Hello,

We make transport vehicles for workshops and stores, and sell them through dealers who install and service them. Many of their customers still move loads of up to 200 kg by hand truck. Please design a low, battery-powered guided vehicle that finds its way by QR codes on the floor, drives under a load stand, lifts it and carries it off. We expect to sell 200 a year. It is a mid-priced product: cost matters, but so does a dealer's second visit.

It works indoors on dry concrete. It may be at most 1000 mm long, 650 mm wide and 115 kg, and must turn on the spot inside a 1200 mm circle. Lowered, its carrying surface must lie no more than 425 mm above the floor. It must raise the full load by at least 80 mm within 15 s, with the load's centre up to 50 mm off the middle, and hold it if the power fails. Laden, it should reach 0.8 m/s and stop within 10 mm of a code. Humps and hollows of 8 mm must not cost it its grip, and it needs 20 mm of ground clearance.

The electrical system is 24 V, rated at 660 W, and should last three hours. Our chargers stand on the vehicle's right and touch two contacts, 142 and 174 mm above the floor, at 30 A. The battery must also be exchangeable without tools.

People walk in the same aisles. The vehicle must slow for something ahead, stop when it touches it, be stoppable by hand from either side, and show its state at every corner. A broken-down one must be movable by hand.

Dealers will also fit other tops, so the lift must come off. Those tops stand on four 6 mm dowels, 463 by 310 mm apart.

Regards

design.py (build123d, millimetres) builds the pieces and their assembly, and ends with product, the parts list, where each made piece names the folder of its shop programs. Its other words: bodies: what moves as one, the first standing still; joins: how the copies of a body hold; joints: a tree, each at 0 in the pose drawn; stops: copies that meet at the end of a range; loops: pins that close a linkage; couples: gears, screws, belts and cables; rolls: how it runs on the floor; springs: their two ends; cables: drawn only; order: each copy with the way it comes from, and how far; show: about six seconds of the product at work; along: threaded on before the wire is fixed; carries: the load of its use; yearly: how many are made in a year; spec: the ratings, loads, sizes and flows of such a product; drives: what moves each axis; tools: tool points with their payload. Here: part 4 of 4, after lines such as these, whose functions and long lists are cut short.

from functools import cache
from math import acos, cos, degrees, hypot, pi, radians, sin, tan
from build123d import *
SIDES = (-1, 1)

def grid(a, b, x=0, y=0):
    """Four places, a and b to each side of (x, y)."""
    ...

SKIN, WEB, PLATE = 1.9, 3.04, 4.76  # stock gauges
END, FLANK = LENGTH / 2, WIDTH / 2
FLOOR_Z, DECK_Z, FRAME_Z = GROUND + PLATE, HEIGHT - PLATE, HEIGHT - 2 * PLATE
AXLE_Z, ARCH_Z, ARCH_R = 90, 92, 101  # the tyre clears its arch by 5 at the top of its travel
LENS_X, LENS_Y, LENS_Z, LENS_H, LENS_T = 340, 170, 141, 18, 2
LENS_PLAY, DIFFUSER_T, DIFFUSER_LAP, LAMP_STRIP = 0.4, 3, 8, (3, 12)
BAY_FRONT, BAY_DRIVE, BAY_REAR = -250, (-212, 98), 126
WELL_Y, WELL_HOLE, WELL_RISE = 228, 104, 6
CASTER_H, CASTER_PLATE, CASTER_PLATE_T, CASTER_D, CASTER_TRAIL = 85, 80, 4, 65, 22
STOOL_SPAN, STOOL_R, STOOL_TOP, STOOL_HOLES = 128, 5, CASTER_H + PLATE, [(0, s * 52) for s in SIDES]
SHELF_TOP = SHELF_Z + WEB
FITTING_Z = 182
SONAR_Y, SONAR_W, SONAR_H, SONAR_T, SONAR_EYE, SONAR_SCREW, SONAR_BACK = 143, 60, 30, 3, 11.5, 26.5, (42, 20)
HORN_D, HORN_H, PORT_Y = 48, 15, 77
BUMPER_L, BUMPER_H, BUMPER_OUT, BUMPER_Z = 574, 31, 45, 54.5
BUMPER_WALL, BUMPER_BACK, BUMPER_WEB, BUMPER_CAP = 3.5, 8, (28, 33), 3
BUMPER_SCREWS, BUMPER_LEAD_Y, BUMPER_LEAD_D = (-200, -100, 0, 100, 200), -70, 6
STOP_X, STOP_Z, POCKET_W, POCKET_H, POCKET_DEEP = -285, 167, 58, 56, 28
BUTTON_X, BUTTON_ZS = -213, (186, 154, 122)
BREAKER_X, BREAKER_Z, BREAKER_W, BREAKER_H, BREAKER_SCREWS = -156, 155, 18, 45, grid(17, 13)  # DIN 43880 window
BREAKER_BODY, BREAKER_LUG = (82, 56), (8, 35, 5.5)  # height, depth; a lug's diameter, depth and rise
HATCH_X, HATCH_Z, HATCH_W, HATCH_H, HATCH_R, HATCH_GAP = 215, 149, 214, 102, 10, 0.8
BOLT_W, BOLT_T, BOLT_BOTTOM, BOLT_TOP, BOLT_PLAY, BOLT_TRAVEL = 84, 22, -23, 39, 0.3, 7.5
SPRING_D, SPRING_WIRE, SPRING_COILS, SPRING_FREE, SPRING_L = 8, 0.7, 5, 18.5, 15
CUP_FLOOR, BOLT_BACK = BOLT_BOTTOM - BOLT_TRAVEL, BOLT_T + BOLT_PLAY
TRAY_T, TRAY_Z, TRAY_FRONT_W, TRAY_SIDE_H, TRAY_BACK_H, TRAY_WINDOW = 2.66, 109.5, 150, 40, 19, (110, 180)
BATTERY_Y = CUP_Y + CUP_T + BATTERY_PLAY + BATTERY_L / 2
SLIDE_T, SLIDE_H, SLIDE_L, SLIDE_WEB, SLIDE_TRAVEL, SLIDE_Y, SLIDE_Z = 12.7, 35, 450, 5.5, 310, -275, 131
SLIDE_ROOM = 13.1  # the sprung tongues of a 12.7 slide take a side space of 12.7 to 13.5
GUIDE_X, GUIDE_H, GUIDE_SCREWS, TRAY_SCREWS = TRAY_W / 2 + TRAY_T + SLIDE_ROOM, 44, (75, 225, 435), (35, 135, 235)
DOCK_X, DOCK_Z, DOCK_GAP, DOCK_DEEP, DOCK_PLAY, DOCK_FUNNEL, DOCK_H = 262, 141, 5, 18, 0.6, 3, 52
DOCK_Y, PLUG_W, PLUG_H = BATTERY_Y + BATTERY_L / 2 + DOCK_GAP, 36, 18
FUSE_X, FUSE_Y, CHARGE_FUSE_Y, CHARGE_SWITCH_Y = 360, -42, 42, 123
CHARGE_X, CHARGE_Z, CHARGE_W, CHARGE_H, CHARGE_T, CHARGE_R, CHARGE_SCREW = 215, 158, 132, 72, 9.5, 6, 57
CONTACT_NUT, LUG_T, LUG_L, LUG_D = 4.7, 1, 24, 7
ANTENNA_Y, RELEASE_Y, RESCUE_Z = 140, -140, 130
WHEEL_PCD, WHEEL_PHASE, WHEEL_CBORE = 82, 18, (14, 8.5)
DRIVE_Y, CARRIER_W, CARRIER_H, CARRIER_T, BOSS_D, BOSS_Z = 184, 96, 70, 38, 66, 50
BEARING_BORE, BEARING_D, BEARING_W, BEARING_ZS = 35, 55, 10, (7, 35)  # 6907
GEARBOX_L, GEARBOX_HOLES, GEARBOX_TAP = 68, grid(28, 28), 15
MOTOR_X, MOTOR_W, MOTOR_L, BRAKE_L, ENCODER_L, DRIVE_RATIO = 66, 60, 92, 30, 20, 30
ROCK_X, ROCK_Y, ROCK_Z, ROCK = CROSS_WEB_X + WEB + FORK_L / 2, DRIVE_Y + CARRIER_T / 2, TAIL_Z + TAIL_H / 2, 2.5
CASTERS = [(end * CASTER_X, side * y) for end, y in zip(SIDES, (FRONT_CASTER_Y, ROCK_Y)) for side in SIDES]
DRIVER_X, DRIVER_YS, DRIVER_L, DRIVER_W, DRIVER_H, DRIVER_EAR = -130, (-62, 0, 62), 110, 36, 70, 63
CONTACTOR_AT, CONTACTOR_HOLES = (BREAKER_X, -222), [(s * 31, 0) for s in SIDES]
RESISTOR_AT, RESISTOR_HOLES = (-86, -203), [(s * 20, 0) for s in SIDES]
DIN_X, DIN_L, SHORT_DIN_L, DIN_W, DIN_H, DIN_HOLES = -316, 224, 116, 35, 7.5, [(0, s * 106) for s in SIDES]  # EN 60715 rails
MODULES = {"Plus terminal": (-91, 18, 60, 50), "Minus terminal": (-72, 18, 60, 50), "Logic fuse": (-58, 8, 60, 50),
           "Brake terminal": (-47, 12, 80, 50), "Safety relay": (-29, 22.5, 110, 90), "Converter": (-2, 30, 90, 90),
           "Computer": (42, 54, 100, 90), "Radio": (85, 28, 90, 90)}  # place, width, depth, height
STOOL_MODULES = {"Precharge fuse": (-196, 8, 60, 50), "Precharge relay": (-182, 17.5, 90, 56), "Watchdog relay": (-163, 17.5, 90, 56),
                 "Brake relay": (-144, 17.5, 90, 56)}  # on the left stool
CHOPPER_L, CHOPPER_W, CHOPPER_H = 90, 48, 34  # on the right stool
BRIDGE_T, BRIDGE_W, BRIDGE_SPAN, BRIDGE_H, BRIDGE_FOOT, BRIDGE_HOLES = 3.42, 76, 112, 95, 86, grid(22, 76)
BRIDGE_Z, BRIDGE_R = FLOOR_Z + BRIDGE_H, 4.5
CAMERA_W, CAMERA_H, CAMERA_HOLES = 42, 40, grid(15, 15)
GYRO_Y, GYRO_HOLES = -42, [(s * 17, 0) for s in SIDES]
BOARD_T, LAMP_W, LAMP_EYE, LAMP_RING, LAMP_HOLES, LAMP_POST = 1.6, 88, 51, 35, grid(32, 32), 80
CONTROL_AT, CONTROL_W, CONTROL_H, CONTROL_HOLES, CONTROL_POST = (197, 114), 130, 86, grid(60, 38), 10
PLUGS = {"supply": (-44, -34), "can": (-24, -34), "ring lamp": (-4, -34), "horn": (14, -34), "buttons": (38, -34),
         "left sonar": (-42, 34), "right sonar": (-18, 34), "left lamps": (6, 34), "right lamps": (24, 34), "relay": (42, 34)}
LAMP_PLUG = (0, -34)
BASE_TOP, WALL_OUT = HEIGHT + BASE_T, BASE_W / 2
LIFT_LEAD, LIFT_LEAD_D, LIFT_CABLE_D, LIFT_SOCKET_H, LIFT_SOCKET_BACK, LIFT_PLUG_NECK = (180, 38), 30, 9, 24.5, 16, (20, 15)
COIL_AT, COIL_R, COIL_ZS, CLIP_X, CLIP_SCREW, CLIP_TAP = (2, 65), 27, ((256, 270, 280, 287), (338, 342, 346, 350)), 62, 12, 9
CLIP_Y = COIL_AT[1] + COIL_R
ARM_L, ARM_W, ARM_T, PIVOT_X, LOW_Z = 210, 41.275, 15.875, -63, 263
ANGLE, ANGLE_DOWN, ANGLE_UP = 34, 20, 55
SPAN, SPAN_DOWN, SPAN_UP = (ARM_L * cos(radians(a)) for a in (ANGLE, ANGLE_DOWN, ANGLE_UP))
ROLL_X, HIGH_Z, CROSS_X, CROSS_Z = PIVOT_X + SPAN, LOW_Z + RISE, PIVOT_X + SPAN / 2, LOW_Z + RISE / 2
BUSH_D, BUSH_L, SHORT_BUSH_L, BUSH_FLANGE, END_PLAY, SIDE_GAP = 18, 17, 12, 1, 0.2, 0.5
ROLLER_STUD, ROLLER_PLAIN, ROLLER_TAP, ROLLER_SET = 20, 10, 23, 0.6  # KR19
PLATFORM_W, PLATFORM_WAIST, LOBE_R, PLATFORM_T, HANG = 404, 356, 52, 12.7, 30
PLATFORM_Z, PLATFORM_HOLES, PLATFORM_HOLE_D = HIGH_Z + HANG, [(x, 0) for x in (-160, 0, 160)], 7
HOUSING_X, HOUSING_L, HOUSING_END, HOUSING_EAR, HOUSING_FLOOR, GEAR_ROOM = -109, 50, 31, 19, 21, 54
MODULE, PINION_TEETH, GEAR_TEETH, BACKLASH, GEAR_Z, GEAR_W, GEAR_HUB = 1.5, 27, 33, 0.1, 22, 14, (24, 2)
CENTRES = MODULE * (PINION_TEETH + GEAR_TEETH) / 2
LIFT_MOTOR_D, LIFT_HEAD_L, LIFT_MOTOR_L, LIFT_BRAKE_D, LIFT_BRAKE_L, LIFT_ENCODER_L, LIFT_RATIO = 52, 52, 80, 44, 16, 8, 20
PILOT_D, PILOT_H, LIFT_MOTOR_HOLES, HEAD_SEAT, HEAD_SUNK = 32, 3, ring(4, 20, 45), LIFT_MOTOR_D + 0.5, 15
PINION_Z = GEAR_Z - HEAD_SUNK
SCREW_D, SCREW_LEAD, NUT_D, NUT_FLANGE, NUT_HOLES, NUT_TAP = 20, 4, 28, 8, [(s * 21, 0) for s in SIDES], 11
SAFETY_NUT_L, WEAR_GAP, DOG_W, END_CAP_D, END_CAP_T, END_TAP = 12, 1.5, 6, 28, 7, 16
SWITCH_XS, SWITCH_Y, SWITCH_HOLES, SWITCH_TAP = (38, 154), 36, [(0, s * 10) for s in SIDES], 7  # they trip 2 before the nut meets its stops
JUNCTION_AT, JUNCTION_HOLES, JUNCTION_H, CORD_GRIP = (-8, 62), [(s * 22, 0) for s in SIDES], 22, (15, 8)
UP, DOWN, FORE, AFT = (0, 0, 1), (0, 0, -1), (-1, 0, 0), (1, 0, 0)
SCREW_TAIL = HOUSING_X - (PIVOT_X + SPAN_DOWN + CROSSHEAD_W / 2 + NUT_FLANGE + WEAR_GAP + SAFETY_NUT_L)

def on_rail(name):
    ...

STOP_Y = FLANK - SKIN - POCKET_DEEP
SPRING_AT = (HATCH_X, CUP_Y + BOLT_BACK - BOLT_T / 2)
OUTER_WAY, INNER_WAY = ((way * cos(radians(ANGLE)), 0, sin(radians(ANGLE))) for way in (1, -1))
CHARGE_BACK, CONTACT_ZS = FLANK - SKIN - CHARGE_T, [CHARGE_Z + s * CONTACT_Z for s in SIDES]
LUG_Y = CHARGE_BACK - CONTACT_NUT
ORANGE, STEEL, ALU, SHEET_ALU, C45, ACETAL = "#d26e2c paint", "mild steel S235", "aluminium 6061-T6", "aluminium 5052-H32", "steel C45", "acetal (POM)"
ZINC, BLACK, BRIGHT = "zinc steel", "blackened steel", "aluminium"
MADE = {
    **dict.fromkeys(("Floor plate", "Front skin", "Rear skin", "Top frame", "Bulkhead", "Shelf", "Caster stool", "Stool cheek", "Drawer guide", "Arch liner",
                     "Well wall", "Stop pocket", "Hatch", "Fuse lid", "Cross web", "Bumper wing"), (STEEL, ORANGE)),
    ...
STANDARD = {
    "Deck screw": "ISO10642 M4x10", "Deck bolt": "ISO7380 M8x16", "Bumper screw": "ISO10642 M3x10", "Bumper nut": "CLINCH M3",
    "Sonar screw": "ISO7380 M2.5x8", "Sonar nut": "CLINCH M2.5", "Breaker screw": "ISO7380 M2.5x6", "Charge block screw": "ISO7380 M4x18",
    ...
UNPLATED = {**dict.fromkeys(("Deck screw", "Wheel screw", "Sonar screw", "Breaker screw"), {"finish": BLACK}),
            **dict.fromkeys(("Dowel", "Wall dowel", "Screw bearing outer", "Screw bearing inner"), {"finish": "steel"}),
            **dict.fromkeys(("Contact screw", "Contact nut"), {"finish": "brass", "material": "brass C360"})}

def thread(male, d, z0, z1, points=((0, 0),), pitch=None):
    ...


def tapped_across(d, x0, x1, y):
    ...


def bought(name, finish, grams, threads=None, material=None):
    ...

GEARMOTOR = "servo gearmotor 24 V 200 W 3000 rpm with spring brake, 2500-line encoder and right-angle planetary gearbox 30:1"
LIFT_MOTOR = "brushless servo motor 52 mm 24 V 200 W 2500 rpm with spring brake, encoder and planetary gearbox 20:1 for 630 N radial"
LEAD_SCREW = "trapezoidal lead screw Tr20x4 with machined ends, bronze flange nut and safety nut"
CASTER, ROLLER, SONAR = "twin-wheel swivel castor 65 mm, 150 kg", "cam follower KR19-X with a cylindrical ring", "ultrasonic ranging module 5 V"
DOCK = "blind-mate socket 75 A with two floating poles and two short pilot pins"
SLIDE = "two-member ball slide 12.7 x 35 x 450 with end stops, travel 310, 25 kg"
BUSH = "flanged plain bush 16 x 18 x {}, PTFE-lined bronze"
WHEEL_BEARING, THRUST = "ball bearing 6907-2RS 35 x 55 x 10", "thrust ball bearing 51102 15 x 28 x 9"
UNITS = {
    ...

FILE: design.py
    "Wheel bearing outer": bought(WHEEL_BEARING, "steel", 50),
    "Wheel bearing inner": bought(WHEEL_BEARING, "steel", 25),
    "Lip seal": bought("shaft seal 40 x 50 x 4", "black rubber", 6, material="rubber NBR"),
    "Circlip": {**bought("circlip DIN 471 35 x 1.5", BLACK, 4, material="spring steel"), "flexible": True},
    "Drive gearbox": bought(GEARMOTOR, BRIGHT, 1000),
    "Drive output": bought(GEARMOTOR, "steel", 600),
    "Drive stator": bought(GEARMOTOR, "black paint", 750),
    "Drive rotor": bought(GEARMOTOR, "steel", 350),
    "Drive brake": bought(GEARMOTOR, "dark grey paint", 350),
    "Drive encoder": bought(GEARMOTOR, "black plastic", 60),
    "Axle key": bought("parallel key DIN 6885 A 6 x 6 x 32", "steel", 9),
    "Shaft key": bought("parallel key DIN 6885 A 6 x 6 x 20", "steel", 5),
    "Centre spacer": bought("shim ring DIN 988 16 x 22 x 0.5", "steel", 0.7, material="spring steel"),
    "Gear key": bought("parallel key DIN 6885 A 4 x 4 x 14", "steel", 2),
    "Pinion key": bought("parallel key DIN 6885 A 4 x 4 x 12", "steel", 1),
    "Battery": bought("lithium battery pack 24 V 30 Ah in a steel case, with protection board, thermistor, handle and blind-mate plug", "#27508c paint", 6000),
    "Battery dock": bought(DOCK, "grey plastic", 84),
    "Dock contact": bought(DOCK, "brass", 3, material="brass C360"),
    "Dock pilot": bought(DOCK, "brass", 0.2, material="brass C360"),
    "Slide channel": bought(SLIDE, ZINC, 250, [tapped_across(4, 0, SLIDE_WEB, y) for y in GUIDE_SCREWS]),
    "Slide runner": bought(SLIDE, ZINC, 150, [tapped_across(3, SLIDE_ROOM, SLIDE_ROOM - 6.5, y) for y in TRAY_SCREWS]),
    "Fuse": bought("MIDI fuse 60 A 32 V in its holder", "black plastic", 45),
    "Charge fuse": bought("MIDI fuse 40 A 32 V in its holder", "black plastic", 45),
    "Logic fuse": bought("DIN-rail electronic fuse 24 V 6 A, resets itself", "grey plastic", 20),
    "Contactor": bought("DC contactor 24 V 100 A with mirror contact and coil varistor", "black plastic", 220),
    "Charge contactor": bought("DC contactor 24 V 100 A with mirror contact and coil varistor", "black plastic", 220),
    "Precharge resistor": bought("wire-wound resistor 10 ohm 25 W in an aluminium case", BRIGHT, 16),
    "Precharge fuse": bought("DIN-rail fuse terminal with a slow fuse 1 A", "grey plastic", 20),
    "Precharge relay": bought("DIN-rail precharge relay 24 V 6 A: calls the contactor at 90 % of the supply, or gives up after 0.5 s", "grey plastic", 70),
    "Watchdog relay": bought("DIN-rail watchdog relay 24 V 3 A, two contacts, drops 0.1 s after the last pulse", "grey plastic", 70),
    "Brake relay": bought("DIN-rail module of two force-guided relays 24 V 6 A", "grey plastic", 70),
    "Brake chopper": bought("brake chopper 30.5 V with its resistor of 2 ohm 50 W and a thermal cut-out, in an aluminium case", BRIGHT, 190),
    "Brake terminal": bought("DIN-rail terminal 24 V 3 A with two feed diodes and a varistor for each brake", "grey plastic", 30),
    "Servo driver": bought("servo driver 24 V 15 A, 35 A peak, with CAN, a logic supply input, two-channel safe torque off and a safe brake output", "dark grey paint", 330),
    "DIN rail": bought("DIN rail EN 60715 35 x 7.5", ZINC, 75),
    "Short DIN rail": bought("DIN rail EN 60715 35 x 7.5", ZINC, 39),
    "Plus terminal": bought("DIN-rail distribution block 80 A, red", "red plastic", 60),
    "Minus terminal": bought("DIN-rail distribution block 80 A, blue", "blue plastic", 60),
    "Safety relay": bought("DIN-rail safety relay 24 V for two-channel stop buttons and an 8k2 edge, five outputs, feedback loop, manual reset",
                           "yellow plastic", 170),
    "Converter": bought("DIN-rail isolated DC converter 24 V 100 W", "grey plastic", 210),
    "Computer": bought("DIN-rail navigation computer 24 V 12 W", BRIGHT, 550),
    "Radio": bought("DIN-rail Wi-Fi client and network switch 24 V 4 W", "dark grey plastic", 200),
    "Camera": bought("floor code camera 24 V 3 W", "black paint", 140, thread(False, 3, 0, 8, CAMERA_HOLES)),
    "Gyroscope": bought("gyroscope module 5 V", "red paint", 20),
    "Lamp post": bought("hexagon spacer M3 x 80, male and female", "brass", 16, thread(True, 3, 0, -5) + thread(False, 3, LAMP_POST, LAMP_POST - 7)),
    "Board post": bought("hexagon spacer M3 x 10, male and female", "brass", 2, thread(True, 3, 0, -5) + thread(False, 3, CONTROL_POST, CONTROL_POST - 7)),
    "Lift socket": bought("hybrid panel socket M23, keyed, 16 poles, 15 A", "chrome", 50,
                          thread(True, 22, 0, -LIFT_SOCKET_BACK, pitch=1.5) + thread(True, 23, LIFT_SOCKET_H, LIFT_SOCKET_H + 7, pitch=1)),
    "Lift plug": bought("angled hybrid plug M23 with coupling ring, on a heat-set retractile cord of 9 mm", "chrome", 60, thread(False, 23, 0, 7, pitch=1)),
    "Cord clip": bought("P-clip for cable of 9", "black plastic", 2),
    "Bumper grommet": bought("push-in sleeve grommet 6 mm", "black rubber", 0.4, material="rubber"),
    **dict.fromkeys(("Bush", "Rocker bush"), bought(BUSH.format(BUSH_L), "bronze", 9, material="phosphor bronze")),
    "Short bush": bought(BUSH.format(SHORT_BUSH_L), "bronze", 7, material="phosphor bronze"),
    "Roller stud": bought(ROLLER, "steel", 21, thread(True, 8, -ROLLER_PLAIN, -ROLLER_STUD)),
    "Roller ring": bought(ROLLER, "steel", 10),
    "Thrust race": bought(THRUST, "steel", 14),
    "Thrust washer": bought(THRUST, "steel", 9),
    "Lead screw": bought(LEAD_SCREW, "steel", 640,
                         thread(True, 12, GEAR_Z + GEAR_W - 1, HOUSING_L - 1, pitch=1.25) + thread(False, 8, SCREW_TAIL, SCREW_TAIL + END_TAP), C45),
    "Lead nut": bought(LEAD_SCREW, "bronze", 220, material="phosphor bronze"),
    "Safety nut": bought(LEAD_SCREW, "bronze", 33, material="phosphor bronze"),
    "Lift gearhead": bought(LIFT_MOTOR, "steel", 450, thread(False, 5, 0, -11, LIFT_MOTOR_HOLES)),
    "Lift output": bought(LIFT_MOTOR, "steel", 220, thread(False, 5, PINION_Z + GEAR_W - 0.3, PINION_Z + GEAR_W - 12.3)),
    "Lift stator": bought(LIFT_MOTOR, BRIGHT, 600),
    "Lift rotor": bought(LIFT_MOTOR, "steel", 220),
    "Lift brake": bought(LIFT_MOTOR, "dark grey paint", 150),
    "Lift encoder": bought(LIFT_MOTOR, "black plastic", 25),
    "Limit switch": bought("inductive proximity switch 24 V, flat, range 5 mm", "yellow plastic", 12),
    "Lift junction": bought("cable junction with keyed plug and cord grip, 16 poles, 15 A", "black plastic", 35),
}
PIECES = {
    **{name: {"folder": name.lower().replace(" ", "_"), "material": material, "finish": finish} for name, (material, finish) in MADE.items()},
    **{name: {"bought": size, "finish": ZINC, **UNPLATED.get(name, {})} for name, size in STANDARD.items()},
    **UNITS,
}


def n(name, *numbers):
    """Copies by their numbers."""
    return [f"{name}-{k}" for k in numbers]


def run(name, last, first=1):
    return n(name, *range(first, last + 1))


def one(k, *names):
    return [f"{name}-{k}" for name in names]


def joined(kind, first, *others):
    return [[first, other, kind] for other in others]


HANDS = ((1, -1, "left"), (2, 1, "right"))
BODIES = {"frame": ["Floor plate-1"]}
JOINTS, COUPLES, STOPS, DRIVES = [], [], [], []
# Welds are MIG stitches. Tabs set the inner sheets on the floor plate and the top frame on the bulkheads. The halves of the skin are then
# drawn on from the ends, and their two seams, dressed flush, take up the error. The top frame is welded from below, through its bays,
# so its top stays flat; the deck's threads are tapped after welding. No bead lies where a rocker fork stands.
JOINS = [
    *joined("weld", "Floor plate-1", "Front skin-1", "Rear skin-1", *run("Bulkhead", 2), *run("Caster stool", 2), *run("Stool cheek", 4),
            *run("Arch liner", 2), *run("Well wall", 2)),
    *joined("weld", "Front skin-1", "Rear skin-1", "Bulkhead-1", *run("Bumper wing", 2), *run("Stop pocket", 2), *run("Arch liner", 2)),
    *joined("weld", "Rear skin-1", "Bulkhead-2", "Shelf-1", *run("Arch liner", 2)),
    *joined("weld", "Shelf-1", "Bulkhead-2", *run("Drawer guide", 2)), *joined("weld", "Cross web-1", "Floor plate-1", "Shelf-1", "Rear skin-1"),
    *joined("weld", "Caster stool-1", *n("Stool cheek", 1, 2)), *joined("weld", "Caster stool-2", *n("Stool cheek", 3, 4)),
    *joined("weld", "Top frame-1", "Front skin-1", "Rear skin-1", *run("Bulkhead", 2), *run("Well wall", 2), *run("Weld nut", 4)),
    *[[f"Well wall-{k}", f"Arch liner-{k}", "weld"] for k in (1, 2)],
    ["Gear cover-1", "Tail eye-1", "weld"],
    *joined("press", "Front skin-1", *run("Bumper nut", 5), *run("Sonar nut", 4)), *joined("press", "Rear skin-1", *run("Lid nut", 4)),
    *joined("clamp", "Bulkhead-1", *n("Edge trim", 1, 2)), *joined("clamp", "Bulkhead-2", *n("Edge trim", 3, 4)),
    *joined("glue", "Deck-1", *one(1, "Module socket", "Slot socket"), *run("Wide socket", 2)), ["Floor plate-1", "Camera pane-1", "glue"], ["Drawer tray-1", "Battery-1", "rests"],
    *[join for k in range(1, 5) for join in joined("glue", *one(k, "Diffuser", "Corner lens", "Lamp strip"))],
    *joined("glue", "Front skin-1", *n("Diffuser", 1, 2)), *joined("glue", "Rear skin-1", *n("Diffuser", 3, 4)),
    *[[*one(k, "Charge contact", "Contact screw"), "solder"] for k in (1, 2)],
    *joined("glue", "Bumper profile-1", "Tape switch-1", *run("Bumper cap", 2)),
    *joined("snap", "DIN rail-1", *one(1, *MODULES)), *joined("snap", "Short DIN rail-1", *one(1, *STOOL_MODULES)),
    ["Front skin-1", "Bumper grommet-1", "press"], ["Lens hood-1", "Hood seal-1", "glue"],
    *[join for k in (1, 2) for join in joined("press", f"Arm-{k}", *n("Bush", 2 * k - 1, 2 * k), *n("Short bush", 2 * k - 1, 2 * k))],
    *[join for k in (1, 2) for join in joined("press", f"Inner arm-{k}", "Roller shaft-1", *run("Short bush", 4 * k + 4, 4 * k + 1))],
    *joined("press", "Crosshead-1", *run("Trunnion", 2)), *joined("press", "Platform-1", *run("Dowel", 6)),
    *joined("press", "Tray wall-1", *n("Wall dowel", 1, 3)), *joined("press", "Tray wall-2", *n("Wall dowel", 2, 4)),
    ["Gear housing-1", "Screw bearing outer-1", "press"],
]

for k, side, hand in HANDS:
    pair, carrier = (2 * k - 1, 2 * k), f"{hand.capitalize()} carrier-1"
    BODIES[f"{hand} carrier"] = [carrier, *one(k, "Bearing spacer", "Lip seal", "Wheel guard", "Caster pad", "Drive gearbox", "Drive stator", "Drive brake",
                                               "Drive encoder"),
                                 *[copy for name in ("Rocker bush", "Guard screw", "Pad screw", "Wheel bearing outer") for copy in n(name, *pair)],
                                 *run("Gearbox screw", 4 * k, 4 * k - 3), f"Caster plate-{k + 2}", *run("Caster screw", 4 * k + 8, 4 * k + 5)]
    BODIES[f"{hand} wheel"] = [*one(k, "Hub", "Hub spacer", "Circlip", "Drive output", "Axle key", "Rim", "Tyre", "Hub cap"), *n("Wheel bearing inner", *pair),
                               *run("Wheel screw", 8 * k, 8 * k - 7)]
    BODIES[f"{hand} rotor"] = one(k, "Drive rotor")
    # Only the inner rings are tight; the gearbox's spigot clamps the outer ones in their seat.
    JOINS += [*joined("press", carrier, f"Lip seal-{k}", *n("Rocker bush", *pair)),
              *joined("press", f"Hub-{k}", *n("Wheel bearing inner", *pair)), [f"Rim-{k}", f"Hub cap-{k}", "press"], [f"Rim-{k}", f"Tyre-{k}", "overmould"]]
    JOINTS += [
        {"name": f"{hand} suspension", "type": "hinge", "on": "frame", "moves": f"{hand} carrier", "at": [ROCK_X, side * ROCK_Y, ROCK_Z],
         "axis": [0, 1, 0], "range": [-ROCK, ROCK]},
        {"name": f"{hand} wheel", "type": "hinge", "on": f"{hand} carrier", "moves": f"{hand} wheel", "at": [0, side * (DRIVE_Y + BEARING_ZS[1]), AXLE_Z],
         "axis": [0, -1, 0]},
        {"name": f"{hand} rotor", "type": "hinge", "on": f"{hand} carrier", "moves": f"{hand} rotor", "at": [-MOTOR_X, side * (DRIVE_Y - GEARBOX_L / 2), AXLE_Z],
         "axis": FORE},
    ]
    STOPS += [{"joint": f"{hand} suspension", "at": end * ROCK, "between": [carrier, f"Rocker buffer-{k + 1 + end}"]} for end in SIDES]
    COUPLES += [{"follows": f"{hand} rotor", "drive": f"{hand} wheel", "ratio": side * DRIVE_RATIO, "between": one(k, "Drive rotor", "Drive output"), "unit": True}]
    # 0.64 N m rated and 1.9 peak, through 30:1 at 90 %; 100 rpm gives 0.94 m/s.
    DRIVES += [{"joint": f"{hand} wheel", "by": one(k, "Drive stator", "Drive rotor"), "rated": 17, "peak": 51, "speed": 600, "brake": True}]

for k, ((x, y), on) in enumerate(zip(CASTERS, ("frame", "frame", "left carrier", "right carrier")), 1):
    BODIES[f"caster fork {k}"] = one(k, "Caster fork")
    BODIES[f"caster wheels {k}"] = n("Caster wheel", 2 * k - 1, 2 * k)
    JOINTS += [{"name": f"caster swivel {k}", "type": "hinge", "on": on, "moves": f"caster fork {k}", "at": [x, y, CASTER_H - 8], "axis": UP},
               {"name": f"caster wheels {k}", "type": "hinge", "on": f"caster fork {k}", "moves": f"caster wheels {k}", "at": [x + CASTER_TRAIL, y, CASTER_D / 2],
                "axis": [0, -1, 0]}]

BODIES.update({
    "drawer": [*one(1, "Drawer tray", "Hatch", "Hatch pull", "Pull cup", "Battery"), *run("Pull screw", 2), *run("Slide runner", 2),
               *run("Tray screw", 6), "Latch spring-1"],
    "latch": ["Latch bolt-1"],
    "outer arms": [*n("Arm", 1, 2), *run("Bush", 4), *run("Short bush", 4), *run("Centre pin", 2), *run("Centre spacer", 2), *n("Pin cap", 3, 4),
                   *n("Cap screw", 3, 4)],
    "inner arms": [*run("Inner arm", 2), *run("Short bush", 12, 5), "Roller shaft-1", *run("Shaft key", 2), *n("Roller stud", 1, 2), *n("Roller ring", 1, 2)],
    "platform": [*one(1, "Platform", "Left rail", "Right rail", "Tie rod", "Gear housing", "Gear cover", "Tail eye", "Screw bearing outer", "Thrust race",
                      "Lift gearhead", "Lift stator", "Lift brake", "Lift encoder", "Lift junction"),
                 *run("Rail screw", 8), *run("Tie screw", 2), *run("Pivot block", 2), *run("Foot screw", 8), *run("Dowel", 6), *run("Cover screw", 4),
                 *run("Lift motor screw", 4),
                 *run("Upper pin", 2), *run("Pin clip", 2), *run("Upper spacer", 2), *run("Set screw", 2), *run("Limit switch", 2), *run("Switch screw", 6)],
    "crosshead": ["Crosshead-1", "Lead nut-1", "Safety nut-1", *run("Trunnion", 2), *run("Nut screw", 2), *n("Roller stud", 3, 4), *n("Roller ring", 3, 4)],
    "lead screw": one(1, "Lead screw", "Screw bearing inner", "Thrust washer", "Screw gear", "Gear key", "Lock nut", "Split pin", "End cap", "End screw"),
    "pinion": [*one(1, "Pinion", "Lift output", "Pinion key"), "Pin cap-5", "Cap screw-5"],
    "lift rotor": ["Lift rotor-1"],
})
SWING, STROKE = [ANGLE_DOWN - ANGLE, ANGLE_UP - ANGLE], [SPAN - SPAN_DOWN, SPAN - SPAN_UP]
JOINTS += [
    {"name": "drawer", "type": "slide", "on": "frame", "moves": "drawer", "at": [HATCH_X, BATTERY_Y, TRAY_Z], "axis": [0, -1, 0], "range": [0, SLIDE_TRAVEL],
     "after": {"latch": BOLT_TRAVEL}, "holds_by": ["Latch bolt-1", "Top frame-1"]},
    {"name": "latch", "type": "slide", "on": "drawer", "moves": "latch", "at": [*SPRING_AT, HATCH_Z], "axis": DOWN, "range": [0, BOLT_TRAVEL]},
    {"name": "lower pivot", "type": "hinge", "on": "frame", "moves": "outer arms", "at": [PIVOT_X, 0, LOW_Z], "axis": [0, -1, 0], "range": SWING},
    {"name": "centre pivot", "type": "hinge", "on": "outer arms", "moves": "inner arms", "at": [CROSS_X, 0, CROSS_Z], "axis": [0, 1, 0],
     "range": [2 * a for a in SWING]},
    {"name": "upper pivot", "type": "hinge", "on": "inner arms", "moves": "platform", "at": [PIVOT_X, 0, HIGH_Z], "axis": [0, -1, 0], "range": SWING},
    {"name": "lift", "type": "slide", "on": "platform", "moves": "crosshead", "at": [ROLL_X, 0, HIGH_Z], "axis": FORE, "range": STROKE},
    {"name": "lead screw", "type": "hinge", "on": "platform", "moves": "lead screw", "at": [HOUSING_X, 0, HIGH_Z], "axis": FORE},
    {"name": "pinion", "type": "hinge", "on": "platform", "moves": "pinion", "at": [HOUSING_X, -CENTRES, HIGH_Z], "axis": FORE},
    {"name": "lift rotor", "type": "hinge", "on": "platform", "moves": "lift rotor", "at": [HOUSING_X - HEAD_SUNK + LIFT_HEAD_L, -CENTRES, HIGH_Z], "axis": FORE},
]
SPRINGS = [{"copy": "Latch spring-1", "from": ["drawer", [*SPRING_AT, HATCH_Z + CUP_FLOOR]], "to": ["latch", [*SPRING_AT, HATCH_Z + CUP_FLOOR + SPRING_L]]}]
STOPS += [*[{"joint": "drawer", "at": end, "between": ["Slide runner-1", "Slide channel-1"]} for end in (0, SLIDE_TRAVEL)],
          *[{"joint": "latch", "at": end, "between": ["Latch bolt-1", "Pull cup-1"]} for end in (0, BOLT_TRAVEL)],
          {"joint": "lift", "at": STROKE[0], "between": ["Safety nut-1", "End cap-1"]},
          {"joint": "lift", "at": STROKE[1], "between": ["Lead nut-1", "Lead screw-1"]}]
COUPLES += [
    {"follows": "lead screw", "drive": "lift", "ratio": -360 / SCREW_LEAD, "between": ["Lead screw-1", "Lead nut-1"], "unit": True},
    {"follows": "pinion", "drive": "lead screw", "ratio": -GEAR_TEETH / PINION_TEETH, "between": ["Pinion-1", "Screw gear-1"]},
    {"follows": "lift rotor", "drive": "pinion", "ratio": LIFT_RATIO, "between": ["Lift rotor-1", "Lift output-1"], "unit": True},
]
# 0.76 N m through 24.4:1 at 85 % gives 15.8 N m at the screw; 200 kg ask 5.9 kN at the lowest point. The motor's spring brake holds the load
# whenever the power is off. Screw and nuts are greased, and the safety nut's gap is checked, through the raised scissor.
DRIVES += [{"joint": "lift", "by": ["Lift stator-1", "Lift rotor-1"], "rated": 7500, "peak": 12000, "speed": 6.8, "brake": True}]


def cable(d, colour, *points, on="frame", ends_on=None):
    """A cable through these corners, each rounded to four diameters where there is room."""
    corners = [Vector(p) for p in points]
    ways = [(b - a).normalized() for a, b in zip(corners, corners[1:])]
    room = [(b - a).length * (0.9 if k in (0, len(ways) - 1) else 0.49) for k, (a, b) in enumerate(zip(corners, corners[1:]))]
    through = [(corners[0], ways[0])]
    for k, (before, after) in enumerate(zip(ways, ways[1:])):
        reach = min(max(4 * d * tan(radians(before.get_angle(after)) / 2), d), room[k], room[k + 1])
        through += [(corners[k + 1] - before * reach, before), (corners[k + 1] + after * reach, after)]
    through.append((corners[-1], ways[-1]))
    bodies = [on] * (len(through) - 2) + [ends_on or on] * 2
    return {"d": d, "finish": f"{colour} rubber", "through": [[body, list(p), list(way)] for body, (p, way) in zip(bodies, through)]}


def hop(d, colour, a, b, z, *between, **bodies):
    """From one plug that faces up to another, at height z."""
    return cable(d, colour, a, (*a[:2], z), *[(*p, z) for p in between], (*b[:2], z), b, **bodies)


def module(name, x, y=0):
    foot, height = on_rail(name), (MODULES | STOOL_MODULES)[name][3]
    return foot[0] + x, foot[1] + y, foot[2] + DIN_H + height


def driver(k, x, y=0):
    return DRIVER_X + x, DRIVER_YS[k] + y, FLOOR_Z + PLATE + DRIVER_H


def dock(x, y):
    return DOCK_X + x, DOCK_Y + y, SHELF_TOP + DOCK_H


def fuse(y, side):
    return FUSE_X, y + side * 18, SHELF_TOP + 24


def charge_switch(along, aside=-12, high=56):
    return FUSE_X + aside, CHARGE_SWITCH_Y + along, SHELF_TOP + high


def contactor(x, y=12, high=56):
    return CONTACTOR_AT[0] + x, CONTACTOR_AT[1] + y, FLOOR_Z + high


def resistor(end):
    return RESISTOR_AT[0] + 9 * end, RESISTOR_AT[1], FLOOR_Z + 15


def chopper(y):
    return CASTERS[1][0], y, STOOL_TOP + CHOPPER_H


def breaker_lug(end):
    return BREAKER_X, SKIN + BREAKER_BODY[1] - FLANK, BREAKER_Z + end * (BREAKER_BODY[0] / 2 + BREAKER_LUG[2])


def plug(name, x=0):
    return CONTROL_AT[0] + PLUGS[name][0] + x, CONTROL_AT[1] + PLUGS[name][1], SHELF_TOP + CONTROL_POST + BOARD_T


def loom(d, name, y, z, *rest, x=0, until=BAY_FRONT):
    """From a plug of the control board forward along a lane through the bulkheads' middle windows."""
    start = plug(name, x)
    return cable(d, "grey", start, (*start[:2], z), (BAY_REAR - 4, y, z), (until, y, z), *rest)


def aft_loom(d, colour, start, y, z, *rest):
    """From a module on the rail aft along a lane through the bulkheads' middle windows."""
    return cable(d, colour, start, (*start[:2], z), (BAY_FRONT + 10, y, z), (BAY_REAR - 14, y, z), *rest)


def motor_cables(side, hand):
    """Loops that hang free over the motor and follow its 17 mm up and down."""
    y, top, body = side * (DRIVE_Y - GEARBOX_L / 2), AXLE_Z + MOTOR_W / 2, f"{hand} carrier"
    return [hop(6, "orange", driver(1 + side, 18, side * 10), (-MOTOR_X - 24, y, top), 160, ends_on=body),
            hop(4, "green", driver(1 + side, -36, side * 10), (-MOTOR_X - MOTOR_L - BRAKE_L - 8, y, top - 3), 156, ends_on=body),
            hop(3, "black", module("Brake terminal", 30, side * 3), (-MOTOR_X - MOTOR_L - 10, y, top), 164, (-262, side * 76), (-215, side * 76), ends_on=body)]


def lift_cord():
    """A retractile cord, clipped to the tray under the roller shaft and gripped in the junction; its turns open and close with the stroke."""
    x, y = LIFT_LEAD
    low = BASE_TOP + LIFT_CABLE_D / 2 + 1.5
    through = [["frame", [x - LIFT_PLUG_NECK[0], y, DECK_Z + LIFT_SOCKET_H + LIFT_PLUG_NECK[1]], FORE],
               ["frame", [116, 62, low], [-1, 1, 0]], *[["frame", [CLIP_X + end, CLIP_Y, low], FORE] for end in (6, -6)]]
    for body, start, heights in zip(("frame", "platform"), (1, 2), COIL_ZS):
        for quarter, z in enumerate(heights, start):
            c, s = cos(quarter * pi / 2), sin(quarter * pi / 2)
            through.append([body, [COIL_AT[0] + COIL_R * c, COIL_AT[1] + COIL_R * s, z], [-s, c, 0.2]])
    through.append(["platform", [*JUNCTION_AT, PLATFORM_Z - JUNCTION_H - CORD_GRIP[1]], UP])
    return {"d": LIFT_CABLE_D, "finish": "black rubber", "through": through}


BUTTON_BACK, STOP_BACK, LAMP_IN = 30 - FLANK, STOP_Y - 36, SKIN + DIFFUSER_T + LAMP_STRIP[0]
LIFT_PLUG_Y, LIFT_PLUG_Z, SENSE_Z = JUNCTION_AT[1] - 11, PLATFORM_Z - 10, PLATFORM_Z - 4
LAMP_LEAD_Z = BRIDGE_Z - LAMP_POST - BOARD_T - 1.5
LUG_ENDS = [(CHARGE_X + LUG_L, LUG_Y - LUG_D / 2, z) for z in CONTACT_ZS]
# Battery rail, 24 V, 30 A steady and 90 A peak: battery, dock, 60 A fuse, 40 A breaker, distribution blocks; 10 mm2.
# Drive rail, 24 V: plus block, contactor, three servo drivers of 35 A peak; each feeds its motor and reads its encoder. The middle driver
#   works the lift and its brake, and reads its two limit switches, through the socket on the top frame, the retractile cord and the junction.
#   The chopper on the last driver takes up to 465 W that a full pack refuses.
# Precharge: plus block, 1 A fuse, precharge relay, 10 ohm resistor, the contactor's load stud. On a reset the relay charges the drivers'
#   capacitors, then calls the contactor and opens again; on a short it gives up after 43 J. In a stop both ways are open and the rail is dead.
# Logic rail, 24 V 4 A: behind the electronic fuse the converter feeds computer, radio, relays, wheel brakes, control board, and the logic
#   and encoder of each driver, 87 W in all; the camera hangs on the computer.
# 5 V 0.5 A and 3.3 V, made on the control board: sonars and microcontroller. The board switches horn, corner lamps and ring lamp,
#   reads the buttons, and talks CAN with the drivers and the computer, which also reads the gyroscope.
# Stop circuit: both stop buttons, the bumper's tape switch, the dock's pilot pins, the brake release and the watchdog open the safety relay.
#   It takes both torque-off channels from each driver, which also shuts the lift's brake, cuts the wheel brakes' feed through two contacts in
#   series, and drops precharge relay and contactor. It resets only once the contactor's mirror contact reports it open.
#   An echo ahead, or a sonar that fails to answer, holds the vehicle to 0.15 m/s. Laden it stops from that in 0.05 s and 8 mm of braking,
#   15 mm in all, within the 19 mm that the bumper gives after it has switched.
# Wheel brakes, 24 V 1 A: safety relay, watchdog relay, brake relay, brake terminal. The computer pulses the watchdog, and the brake output of
#   each wheel's driver holds one of the brake relay's two contacts, which lie in series. So a driver that trips, or a computer that hangs,
#   sets both brakes at once; and they are set whenever the drivers are disabled, to park, lift or charge.
# Brake release: the switch on the rear face feeds the wheel brakes past the relays, so the vehicle can be pushed or pulled clear;
#   with a flat battery it takes 24 V from the rescue socket below it.
# Charging, 24 V 30 A: flank contacts, charge contactor, 40 A fuse, the dock's two poles. The vehicle drives forward alongside its charger;
#   the contacts are dead until the computer closes the contactor there, and so whenever the breaker is off.
# Both fuses lie behind the fuse lid. The looms are tied in bundles, and pass the bulkheads' middle windows between edge trims.
CABLES = [
    hop(6, "red", dock(12, 10), fuse(FUSE_Y, 1), 186, (325, 15)),
    cable(6, "red", fuse(FUSE_Y, -1), (*fuse(FUSE_Y, -1)[:2], 194), (335, 4, 194), (160, 12, 194), (125, 5, 174), (60, -20, 174), (BREAKER_X, -110, 190),
          (BREAKER_X, -175, breaker_lug(1)[2]), breaker_lug(1)),
    cable(6, "red", breaker_lug(-1), (BREAKER_X, -192, breaker_lug(-1)[2]), (-200, -196, 150), (-265, -150, 150), (*module("Plus terminal", 18)[:2], 150),
          module("Plus terminal", 18)),
    cable(6, "black", dock(-14, 20), (*dock(-14, 20)[:2], 186), (170, 22, 176), (100, -4, 174), (20, -66, 174), (*module("Minus terminal", 18, 4)[:2], 174),
          module("Minus terminal", 18, 4)),
    hop(6, "red", module("Plus terminal", -18), contactor(-13), 128, (-322, -124), (-268, -124), (-268, -210)),
    cable(6, "red", contactor(13), (*contactor(13)[:2], 125), (-128, -190, 172), (*driver(0, 0)[:2], 172), driver(0, 0)),
    hop(4, "red", module("Plus terminal", 0, -5), module("Precharge fuse", 14), 184), hop(3, "red", module("Precharge fuse", -20), module("Precharge relay", 2), 168),
    cable(3, "red", module("Precharge relay", 34, -4), (*module("Precharge relay", 34, -4)[:2], 176), (-258, -200, 176), (-258, -198, 122), (-222, -192, 122),
          (-212, -192, 68), (-125, -192, 68), (*resistor(-1)[:2], 68), resistor(-1)),
    hop(3, "red", resistor(1), contactor(13, 4, 48), 97, (-120, -226)),
    *[hop(5, colour, driver(2, x, 8), chopper(y), z, (-160, 90), (-255, 90)) for colour, x, y, z in (("red", -2, 158, 148), ("black", -12, 146, 141))],
    hop(6, "black", module("Minus terminal", 2, -4), driver(0, -48, -8), 145),
    *[hop(5, colour, driver(k, x + 8 * k, -8 * k), driver(k + 1, x + 8 * k, -8), 134) for k in (0, 1) for colour, x in (("red", 30), ("black", -28))],
    cable(5, "black", LUG_ENDS[0], (280, *LUG_ENDS[0][1:]), (288, 170, 184), (*dock(-2, 30)[:2], 184), dock(-2, 30)),
    cable(5, "red", LUG_ENDS[1], (285, *LUG_ENDS[1][1:]), (320, 200, 192), (*charge_switch(13)[:2], 192), charge_switch(13)),
    hop(5, "red", charge_switch(-13), fuse(CHARGE_FUSE_Y, 1), 188), hop(5, "red", fuse(CHARGE_FUSE_Y, -1), dock(14, 26), 182),
    *motor_cables(-1, "left"), *motor_cables(1, "right"), lift_cord(),
    cable(LIFT_CABLE_D, "black", (*LIFT_LEAD, DECK_Z - LIFT_SOCKET_BACK), (*LIFT_LEAD, 158), (40, 30, 158), (*driver(1, 48)[:2], 158), driver(1, 48)),
    cable(6, "orange", (-18, LIFT_PLUG_Y, LIFT_PLUG_Z), (-18, 16 - CENTRES, LIFT_PLUG_Z), on="platform"),
    cable(3, "green", (2, LIFT_PLUG_Y, LIFT_PLUG_Z), (2, 22, LIFT_PLUG_Z), (28, 2, LIFT_PLUG_Z), (28, 9 - CENTRES, LIFT_PLUG_Z), on="platform"),
    cable(3, "black", (-6, LIFT_PLUG_Y, LIFT_PLUG_Z), (-6, 16, LIFT_PLUG_Z), (16, -4, LIFT_PLUG_Z), (16, 9 - CENTRES, LIFT_PLUG_Z), on="platform"),
    *[cable(3, "grey", (x, SWITCH_Y + 15, SENSE_Z), (x, y, SENSE_Z), (to, y, SENSE_Z), (to, JUNCTION_AT[1] + 11, SENSE_Z), on="platform")
      for x, y, to in zip(SWITCH_XS, (90, 100), (2, -14))],
    hop(4, "red", module("Plus terminal", -6), module("Logic fuse", -6), 116), hop(3, "red", module("Logic fuse", -22), module("Converter", -24, -8), 154),
    hop(3, "black", module("Minus terminal", -16), module("Converter", -34, -8), 150),
    *[hop(3, "grey", module("Converter", x, y), module(name, x), 148) for name, x, y in (("Safety relay", -12, 0), ("Computer", -4, 0), ("Radio", 6, 0))],
    loom(4, "supply", 14, 166, (*module("Converter", 30)[:2], 166), module("Converter", 30)),
    *[cable(4, "yellow", module("Safety relay", x), (*module("Safety relay", x)[:2], z), (STOP_X, side * 130, z), (STOP_X, side * 165, STOP_Z),
            (STOP_X, side * STOP_BACK, STOP_Z))
      for side, x, z in ((-1, 8, 168), (1, 16, 190))],
    cable(3, "yellow", (BUTTON_X - 5, BUTTON_BACK, BUTTON_ZS[2]), (BUTTON_X - 5, -215, BUTTON_ZS[2]), (-262, -190, 170), (*module("Safety relay", -26)[:2], 170),
          module("Safety relay", -26)),
    cable(4, "yellow", (-END - BUMPER_WEB[1], BUMPER_LEAD_Y, BUMPER_Z), (-385, BUMPER_LEAD_Y, BUMPER_Z), (-385, MODULES["Safety relay"][0], 162),
          (*module("Safety relay", -38)[:2], 162), module("Safety relay", -38)),
    hop(4, "yellow", module("Safety relay", 34, -6), contactor(-17, -12, 48), 148, (-262, -140), (-245, -222)),  # mirror contact
    hop(3, "yellow", module("Safety relay", -2, -6), module("Precharge relay", 22), 190),
    cable(3, "yellow", module("Precharge relay", 34, 4), (*module("Precharge relay", 34, 4)[:2], 184), (-256, -214, 184), (-254, -238, 138),
          (-200, -238, 138), (*contactor(-20, -4)[:2], 138), contactor(-20, -4, 48)),  # coil
    *[hop(3, "yellow", module("Safety relay", 44, 6 * k - 6), driver(k, -22, 4), 152) for k in range(3)],  # both torque-off channels
    hop(4, "red", module("Safety relay", -46, -5), module("Watchdog relay", -32), 190),  # the brakes' feed and the stop loop
    hop(3, "red", module("Watchdog relay", 0), module("Brake relay", -14), 170), hop(3, "red", module("Brake relay", -4), module("Brake terminal", -8), 176),
    hop(3, "grey", module("Computer", 12, -16), module("Watchdog relay", 28), 196),
    *[cable(3, "black", driver(k, -34, -12), (*driver(k, -34, -12)[:2], 133), (-226, y, 133), (-252, y - 14, 133), (-262, -112, z),
            (*module("Brake relay", x)[:2], z), module("Brake relay", x))
      for k, x, y, z in ((0, 34, -80, 176), (2, 22, -30, 183))],  # the drivers' brake outputs
    *[hop(3, "grey", module("Converter", 38, 6 * k - 6), driver(k, -38, 3), 140) for k in range(3)],  # logic feeds
    hop(3, "black", module("Converter", -34, 6), module("Brake terminal", -18), 158),
    aft_loom(3, "yellow", module("Safety relay", 38, 6), 2, 166, (150, 14, 166), (215, 14, 176), (*dock(-4, 8)[:2], 176), dock(-4, 8)),
    aft_loom(3, "grey", module("Computer", 38, 8), 68, 178, (300, 70, 178), (*charge_switch(-12, 12)[:2], 178), charge_switch(-12, 12, 48)),
    aft_loom(5, "grey", module("Brake terminal", 14), 6, 160, (140, 56, 165), (330, 56, 165), (338, -110, 165), (345, RELEASE_Y, FITTING_Z),
             (END - 30, RELEASE_Y, FITTING_Z)),  # supply, brakes and stop loop
    cable(4, "grey", (END - 14, RELEASE_Y, RESCUE_Z), (355, RELEASE_Y, RESCUE_Z), (355, RELEASE_Y, FITTING_Z - 5), (END - 30, RELEASE_Y, FITTING_Z - 5)),
    loom(3, "relay", 84, 160, (*module("Safety relay", 25, 4)[:2], 160), module("Safety relay", 25, 4)),
    loom(4, "can", 46, 160, (*driver(2, 46, -8)[:2], 160), driver(2, 46, -8), until=-40),
    *[hop(3, "violet", driver(k, -44 - 6 * k, 0), driver(k + 1, -44 - 6 * k, 8), 126) for k in (0, 1)],
    hop(3, "violet", driver(2, -52, -8), module("Computer", 38, 18), 150),
    cable(4, "blue", (-CAMERA_W / 2, 0, BRIDGE_Z - 20), (-55, 0, BRIDGE_Z - 20), (-60, 26, 156), (*module("Computer", 28, -8)[:2], 156), module("Computer", 28, -8)),
    hop(3, "grey", (0, GYRO_Y, BRIDGE_Z + BRIDGE_T + 14), module("Computer", 38, -18), 162, (-200, -30)),
    hop(4, "blue", module("Computer", -22), module("Radio", -22), 152),
    cable(4, "blue", (14 - END, PORT_Y, FITTING_Z), (*module("Radio", -34, -3)[:2], FITTING_Z), module("Radio", -34, -3)),
    cable(3, "black", (END - 14, ANTENNA_Y, FITTING_Z), (372, ANTENNA_Y, FITTING_Z), (345, 162, 176), (130, 88, 174),
          (*module("Radio", 30, 8)[:2], 174), module("Radio", 30, 8)),
    loom(3, "ring lamp", 40, 166, (66, 0, 150), (66, 0, LAMP_LEAD_Z), (-LAMP_PLUG[1], 0, LAMP_LEAD_Z), until=80),
    loom(3, "horn", 32, 172, (-350, 0, FITTING_Z), (20 - END, 0, FITTING_Z)),
    *[loom(4, f"{hand} sonar", y, 176, (-350, side * SONAR_Y, FITTING_Z), (14 - END, side * SONAR_Y, FITTING_Z)) for (_, side, hand), y in zip(HANDS, (52, 60))],
    *[loom(3, "buttons", 20 + 4 * k, 178, (BUTTON_X, -100, 178), (BUTTON_X - 6, -200, z), (BUTTON_X, -225, z), (BUTTON_X, BUTTON_BACK, z), x=4 * k - 4, until=-190)
      for k, z in enumerate(BUTTON_ZS)],
    *[loom(3, f"{hand} lamps", y, 170, (-370, side * 185, 160), (-380, side * 190, LENS_Z), (LAMP_IN - END, side * 190, LENS_Z), x=-1.25)
      for (_, side, hand), y in zip(HANDS, (56, 80))],
    *[cable(3, "grey", plug(f"{hand} lamps", 1.25), (*plug(f"{hand} lamps", 1.25)[:2], 160), *[(330, y, 160) for y in lane], (365, side * 190, LENS_Z),
            (END - LAMP_IN, side * 190, LENS_Z))
      for (_, side, hand), lane in zip(HANDS, ((110, -160), (175,)))],
]


def put(copies, way=None, travel=None, path=None):
    copies = [copies] if isinstance(copies, str) else copies
    return {"put": copies, **({"path": path} if path else {"from": way, "travel": travel} if way else {})}


def group(name, *steps):
    return {"group": name, "steps": list(steps)}


def drive_unit(k, side, hand):
    out, back, pair = (0, side, 0), (0, -side, 0), (2 * k - 1, 2 * k)
    key_way = (cos(radians(WHEEL_PHASE)), 0, -side * sin(radians(WHEEL_PHASE)))
    inward = lambda far: (0, -side * far, 0)
    return [
        group(f"{hand} gearmotor", put(one(k, "Drive gearbox", "Drive output", "Drive stator", "Drive rotor", "Drive brake", "Drive encoder")),
              put(f"Axle key-{k}", path=[[6 * v for v in key_way], (0, side * 45, 0)])),
        group(f"{hand} rocker", put(f"{hand.capitalize()} carrier-1"), put(f"Rocker bush-{pair[0]}", LEFT, 25), put(f"Rocker bush-{pair[1]}", RIGHT, 25),
              put(f"Wheel guard-{k}", out, 20), put(n("Guard screw", *pair), out, 20),
              put(one(pair[1], "Wheel bearing outer", "Wheel bearing inner"), back, 60), put(one(k, "Bearing spacer", "Hub spacer"), back, 50),
              put(one(pair[0], "Wheel bearing outer", "Wheel bearing inner"), back, 30), put(f"Lip seal-{k}", out, 15),
              put(f"Hub-{k}", out, 60),  # a tube backs the inboard inner ring
              put(f"Circlip-{k}", back, 20)),
        put(f"@{hand} rocker", path=[(0, 0, WELL_RISE), inward(27), (-155.5, 0, 0), inward(8), (0, 0, 200)]),
        put(f"Rocker fork-{k}", path=[(85, 0, 0), inward(135), (0, 0, -90)]), put(run("Fork screw", 4 * k, 4 * k - 3), DOWN, 25),
        put(f"Rocker pivot-{k}", path=[inward(135), (0, 0, -70)]),
        group(f"{hand} post", put(f"Buffer post-{k}"), put(f"Rocker buffer-{k + 2}", DOWN, 15)),
        put(f"@{hand} post", path=[inward(45), (0, 0, 100)]), put(f"Buffer screw-{k}", UP, 20),
        put(f"Caster pad-{k}", path=[(0, 0, 3), inward(125), (0, 0, -80)]), put(n("Pad screw", *pair), DOWN, 70),
        put(f"@{hand} gearmotor", path=[inward(50), (0, 0, 200)]), put(run("Gearbox screw", 4 * k, 4 * k - 3), path=[inward(90), (0, 0, 200)]),
        group(f"{hand} tyre", put(f"Rim-{k}"), put(f"Tyre-{k}", out, 55), put(f"Hub cap-{k}", out, 35)),
        put(f"@{hand} tyre", out, 70), put(run("Wheel screw", 8 * k, 8 * k - 7), out, 45),
    ]


def panel_nut(copy, inward, clear):
    return put(copy, path=[[clear * v for v in inward], (0, 0, 120)])


def arms_with_bushes(k, side, hand):
    out, back = (0, side, 0), (0, -side, 0)
    return [group(f"{hand} outer arm", put(f"Arm-{k}"), put([*n("Bush", 2 * k - 1, 2 * k), f"Short bush-{2 * k - 1}"], back, 25),
                  put(f"Short bush-{2 * k}", out, 25)),
            group(f"{hand} inner arm", put(f"Inner arm-{k}"), put(n("Short bush", 4 * k + 1, 4 * k + 2), back, 25),
                  put(n("Short bush", 4 * k + 3, 4 * k + 4), out, 25))]


def capped(k, way, travel=20):
    return [put(f"Pin cap-{k}", way, travel), put(f"Cap screw-{k}", way, travel)]


LEFT, RIGHT = (0, -1, 0), (0, 1, 0)
ORDER = [
    put("Floor plate-1"),
    *[step for k in (1, 2) for step in (
        group(f"stool {k}", put(f"Caster stool-{k}"), put(f"Stool cheek-{2 * k - 1}", LEFT, 10), put(f"Stool cheek-{2 * k}", RIGHT, 10)),
        put(f"@stool {k}", UP, 70))],
    put(run("Well wall", 2), UP, 60), put(run("Arch liner", 2), UP, 170), put(run("Bulkhead", 2), UP, 180), put("Cross web-1", UP, 90),
    group("shelf", put("Shelf-1"), put(run("Drawer guide", 2), UP, 20)), put("@shelf", AFT, 320),
    group("top frame", put("Top frame-1"), put(run("Weld nut", 4), DOWN, 10)), put("@top frame", UP, 25),
    group("front skin", put("Front skin-1"), put([*run("Bumper nut", 5), *run("Sonar nut", 4)], AFT, 10), put(run("Bumper wing", 2), FORE, 20),
          put("Stop pocket-1", path=[(0, 40, 0), (0, 0, 100)]), put("Stop pocket-2", path=[(0, -40, 0), (0, 0, 100)])),
    group("rear skin", put("Rear skin-1"), put(run("Lid nut", 4), FORE, 10)), put("@front skin", FORE, 420), put("@rear skin", AFT, 420),
    put(n("Edge trim", 1, 3), path=[(0, 0, 15), (-50, 0, 0), (0, 0, 160)]), put(n("Edge trim", 2, 4), path=[(0, 0, -15), (-50, 0, 0), (0, 0, 60)]),
    *[step for k, (end, side) in enumerate(grid(1, 1), 1) for step in (
        group(f"lamp {k}", put(f"Diffuser-{k}"), put(f"Lamp strip-{k}", (-end, -side, 0), 30)),
        put(f"@lamp {k}", path=[(-end * 10, -side * 10, 0), (0, 0, 35), (0, -side * 55, 0), (-end * 25, 0, 0), (0, 0, 70)]),
        put(f"Corner lens-{k}", (end, side, 0), 60))],
    put("Bumper rail-1", FORE, 20), put(run("Bumper screw", 7), FORE, 20), put("Bumper grommet-1", path=[(45, 0, 0), (0, 0, 180)]),
    group("bumper", put("Bumper profile-1"), put("Tape switch-1", RIGHT, 580), put("Bumper cap-1", LEFT, 10), put("Bumper cap-2", RIGHT, 10)),
    put("@bumper", FORE, 30),  # worked on to its rail with soapy water
    *[put([f"Sonar-{k}", *n("Transducer", 2 * k - 1, 2 * k)], FORE, 70) for k in (1, 2)], put(run("Sonar screw", 4), FORE, 60),
    put(["Horn-1", "Service port-1"], FORE, 80), panel_nut(["Panel nut 22-3", "Panel nut 16-1"], AFT, 45),
    put(one(1, "Antenna", "Rescue socket", "Brake release"), AFT, 40), panel_nut(["Panel nut 16-2", "Panel nut 19-4"], FORE, 45),
    panel_nut("Panel nut 19-5", FORE, 45),
    *[step for k, side, _ in HANDS for step in (put(one(k, "Stop button", "Stop mushroom"), (0, side, 0), 80), panel_nut(f"Panel nut 22-{k}", (0, -side, 0), 45))],
    *[put([f"Button-{k}", f"{name} ring-1"], LEFT, 45) for k, name in enumerate(("Start", "Halt", "Reset"), 1)],
    put(run("Panel nut 19", 3), path=[(0, 45, 0), (30, 0, 0), (0, 0, 120)]),
    *[group(f"contact {k}", put(f"Charge contact-{k}"), put(f"Contact screw-{k}", RIGHT, 30)) for k in (1, 2)],
    group("charge block", put("Charge block-1"), put("@contact 1", RIGHT, 30), put("@contact 2", RIGHT, 30), put(run("Contact nut", 2), LEFT, 20),
          put(run("Ring terminal", 2), LEFT, 20), put(run("Contact nut", 4, 3), LEFT, 20)),
    put("@charge block", path=[(0, -160, 0), (0, 0, 100)]), put(run("Charge block screw", 2), RIGHT, 25), panel_nut(run("Charge block nut", 2), LEFT, 130),
    put(run("Rocker buffer", 2), path=[(0, 0, 15), (-50, 0, 0), (0, 0, 170)]), *drive_unit(*HANDS[0]), *drive_unit(*HANDS[1]),
    *[put([*one(k, "Caster plate", "Caster fork"), *n("Caster wheel", 2 * k - 1, 2 * k)], DOWN, 90) for k in range(1, 5)], put(run("Caster screw", 16), DOWN, 70),
    put("Contactor-1", UP, 190), put(run("Contactor screw", 2), UP, 190), put("Precharge resistor-1", UP, 190), put(run("Resistor screw", 2), UP, 190),
    put(one(1, "Breaker", "Breaker toggle"), path=[(0, 41, 0), (0, 0, 110)]), put(run("Breaker screw", 4), LEFT, 20),
    put("Driver plate-1", UP, 190), put(run("Servo driver", 3), UP, 190), put(run("Driver screw", 6), UP, 190),
    put(one(1, "DIN rail", "Short DIN rail"), UP, 190), put(run("DIN rail screw", 4), UP, 190), put(one(1, *MODULES, *STOOL_MODULES), UP, 190),
    put("Brake chopper-1", UP, 130), put(run("Chopper screw", 2), UP, 130),
    group("camera", put("Camera bridge-1"), put("Camera-1", DOWN, 110), put(run("Camera screw", 4), UP, 15), put("Gyroscope-1", UP, 15),
          put(run("Gyroscope screw", 2), UP, 25),
          put(run("Lamp post", 4), DOWN, 110), put("Lens hood-1", DOWN, 60), put("Lamp board-1", DOWN, 45), put(run("Board screw", 4), DOWN, 45),
          put("Hood seal-1", DOWN, 15)),
    put("Camera pane-1", UP, 190), put("@camera", UP, 190), put(run("Bridge screw", 4), UP, 190),
    put(["Battery dock-1", *run("Dock contact", 2), *run("Dock pilot", 2)], UP, 130), put(one(1, "Fuse", "Charge fuse"), UP, 130),
    put("Charge contactor-1", path=[(-5, 0, 0), (0, 0, 130)]), put(run("Shelf screw", 8), UP, 130),
    put(run("Board post", 4), UP, 130), put("Control board-1", UP, 120), put(run("Board screw", 8, 5), UP, 120),
    put("Lift socket-1", UP, 25), put("Panel nut 22-4", path=[(0, 0, -20), (45, 0, 0), (0, 0, 50)]),
    group("latch bolt", put("Latch bolt-1"), put("Latch spring-1", DOWN, 15)), group("latch", put("Pull cup-1"), put("@latch bolt", LEFT, 25)),
    group("drawer", put("Drawer tray-1"), *[put(one(k, "Slide channel", "Slide runner"), (side, 0, 0), 20) for k, side, _ in HANDS],
          put(run("Tray screw", 3), AFT, 20), put(run("Tray screw", 6, 4), FORE, 20), put("Hatch-1", LEFT, 10), put("Hatch pull-1", LEFT, 10),
          put("@latch", RIGHT, 20), put(run("Pull screw", 2), RIGHT, 35), put("Battery-1", UP, 110)),
    put("@drawer", LEFT, 470),  # the latch bolt ducks under the top frame on its ramp
    put(run("Guide screw", 3), path=[(-35, 0, 0), (0, 0, 120)]), put(run("Guide screw", 6, 4), AFT, 12),
    group("crosshead", put("Crosshead-1"), put("Trunnion-1", LEFT, 35), put("Trunnion-2", RIGHT, 35)),
    group("gear cover", put("Gear cover-1"), put("Tail eye-1", FORE, 10)),
    group("gear housing", put("Gear housing-1"), put(one(1, "Screw bearing outer", "Screw bearing inner"), AFT, 20),
          put(one(1, "Thrust race", "Thrust washer"), FORE, 45)),
    *arms_with_bushes(*HANDS[0]), *arms_with_bushes(*HANDS[1]),
    group("inner arms", put("Roller shaft-1"), put(run("Shaft key", 2), INNER_WAY, 10), put("@left inner arm", LEFT, 30), put("@right inner arm", RIGHT, 30)),
    group("scissor", put(one(1, "Lead screw", "Lead nut", "Safety nut")), put("@crosshead", FORE, 310), put(run("Nut screw", 2), AFT, 50),
          put("End cap-1", AFT, 20), put("End screw-1", AFT, 25),
          put("@gear housing", FORE, 55), put("Gear key-1", path=[(0, -5, 0), (-35, 0, 0)]), put("Screw gear-1", FORE, 35), put("Lock nut-1", FORE, 20),
          put("Split pin-1", path=[(0, -30, 0), (-15, 0, 0)]),
          put(one(1, "Lift gearhead", "Lift output", "Lift stator", "Lift rotor", "Lift brake", "Lift encoder"), path=[(40, 0, 0), (0, 0, 70)]),
          put(run("Lift motor screw", 4), FORE, 60),
          put("Pinion key-1", path=[(0, -5, 0), (-35, 0, 0)]), put("Pinion-1", FORE, 35), *capped(5, FORE), put("@gear cover", FORE, 15),
          put(run("Cover screw", 4), FORE, 30),
          put("@left outer arm", LEFT, 30), put("@right outer arm", RIGHT, 30), put("@inner arms", DOWN, 180), put(run("Centre spacer", 2), DOWN, 110),
          put("Centre pin-1", LEFT, 65), put("Centre pin-2", RIGHT, 65), *capped(3, RIGHT), *capped(4, LEFT)),
    *[group(f"wall {k}", put(f"Tray wall-{k}"), put(n("Wall dowel", k, k + 2), DOWN, 15)) for k in (1, 2)],
    group("tray", put("Lift base-1"), put("@wall 1", UP, 20), put("@wall 2", UP, 20), put(run("Wall screw", 10), DOWN, 30), put("Cord clip-1", UP, 20),
          put("Clip screw-1", UP, 20)),

    group("lift", put("Platform-1"), put(run("Dowel", 6), DOWN, 15), put([*run("Limit switch", 2), "Lift junction-1"], DOWN, 15),
          put(run("Switch screw", 6), DOWN, 30),
          put(one(1, "Left rail", "Right rail"), DOWN, 30), put(run("Rail screw", 8), DOWN, 70), put(run("Pivot block", 2), DOWN, 70),
          put(run("Foot screw", 4), DOWN, 70),
          put("@scissor", DOWN, 80), put(run("Foot screw", 8, 5), DOWN, 70), put(run("Upper spacer", 2), path=[(-50, 0, 0), (0, 0, -160)]),
          put("Upper pin-1", LEFT, 100), put("Upper pin-2", RIGHT, 100), put(run("Pin clip", 2), DOWN, 140), put(run("Set screw", 2), DOWN, 140),
          put("Tie rod-1", FORE, 40), put("Tie screw-1", LEFT, 50), put("Tie screw-2", RIGHT, 50),
          put("@tray", DOWN, 60), put("Lower pin-1", LEFT, 50), put("Lower pin-2", RIGHT, 50), *capped(1, RIGHT), *capped(2, LEFT),
          *[put(one(k, "Roller stud", "Roller ring"), (0, side, 0), 80) for k, side in enumerate(SIDES * 2, 1)]),
    group("deck", put("Deck-1"), put([*one(1, "Module socket", "Slot socket"), *run("Wide socket", 2)], UP, 20), put("@lift", UP, 20), put(run("Base bolt", 6), DOWN, 25)),
    put("@deck", UP, 40), put(run("Deck screw", 14), UP, 20), put(run("Deck bolt", 4), UP, 20),
    put("Lift plug-1", path=[(0, 0, 10), (120, 0, 0)]), put("Fuse lid-1", AFT, 20), put(run("Lid screw", 4), AFT, 20),
]

product = {
    "name": "QR-code guided vehicle with scissor lift",
    "yearly": 200,
    "pieces": PIECES,
    "bodies": BODIES,
    "joins": JOINS,
    "joints": JOINTS,
    "stops": STOPS,
    "loops": [{"between": ["crosshead", "outer arms"], "at": [ROLL_X, 0, HIGH_Z], "axis": [0, 1, 0]},
              {"between": ["frame", "inner arms"], "type": "slot", "at": [ROLL_X, 0, LOW_Z], "axis": [0, 1, 0], "along": AFT}],
    "couples": COUPLES,
    "springs": SPRINGS,
    "drives": DRIVES,
    "tools": [{"on": "Platform-1", "at": [0, 0, PLATFORM_Z + PLATFORM_T], "payload_kg": 200}],
    "rolls": {"along": FORE, "wheels": [*[[f"{hand} wheel", f"Tyre-{k}"] for k, _, hand in HANDS],
                                        *[[f"caster wheels {k}", *n("Caster wheel", 2 * k - 1, 2 * k)] for k in range(1, 5)]]},
    "carries": [{"on": ["Platform-1"], "newtons": 2000}],
    "cables": CABLES,
    "order": ORDER,
    "show": [{"move": {"lift": STROKE[0]}, "seconds": 1}, {"move": {"roll": 450}, "seconds": 1.5}, {"move": {"lift": STROKE[1]}, "seconds": 1.8},
             {"move": {"roll": 0}, "seconds": 1.5}, {"move": {"lift": 0}, "seconds": 1}],
    "spec": {"size": [880, 577, None], "grams": 102000, "volts": 24, "watts": 660},
}
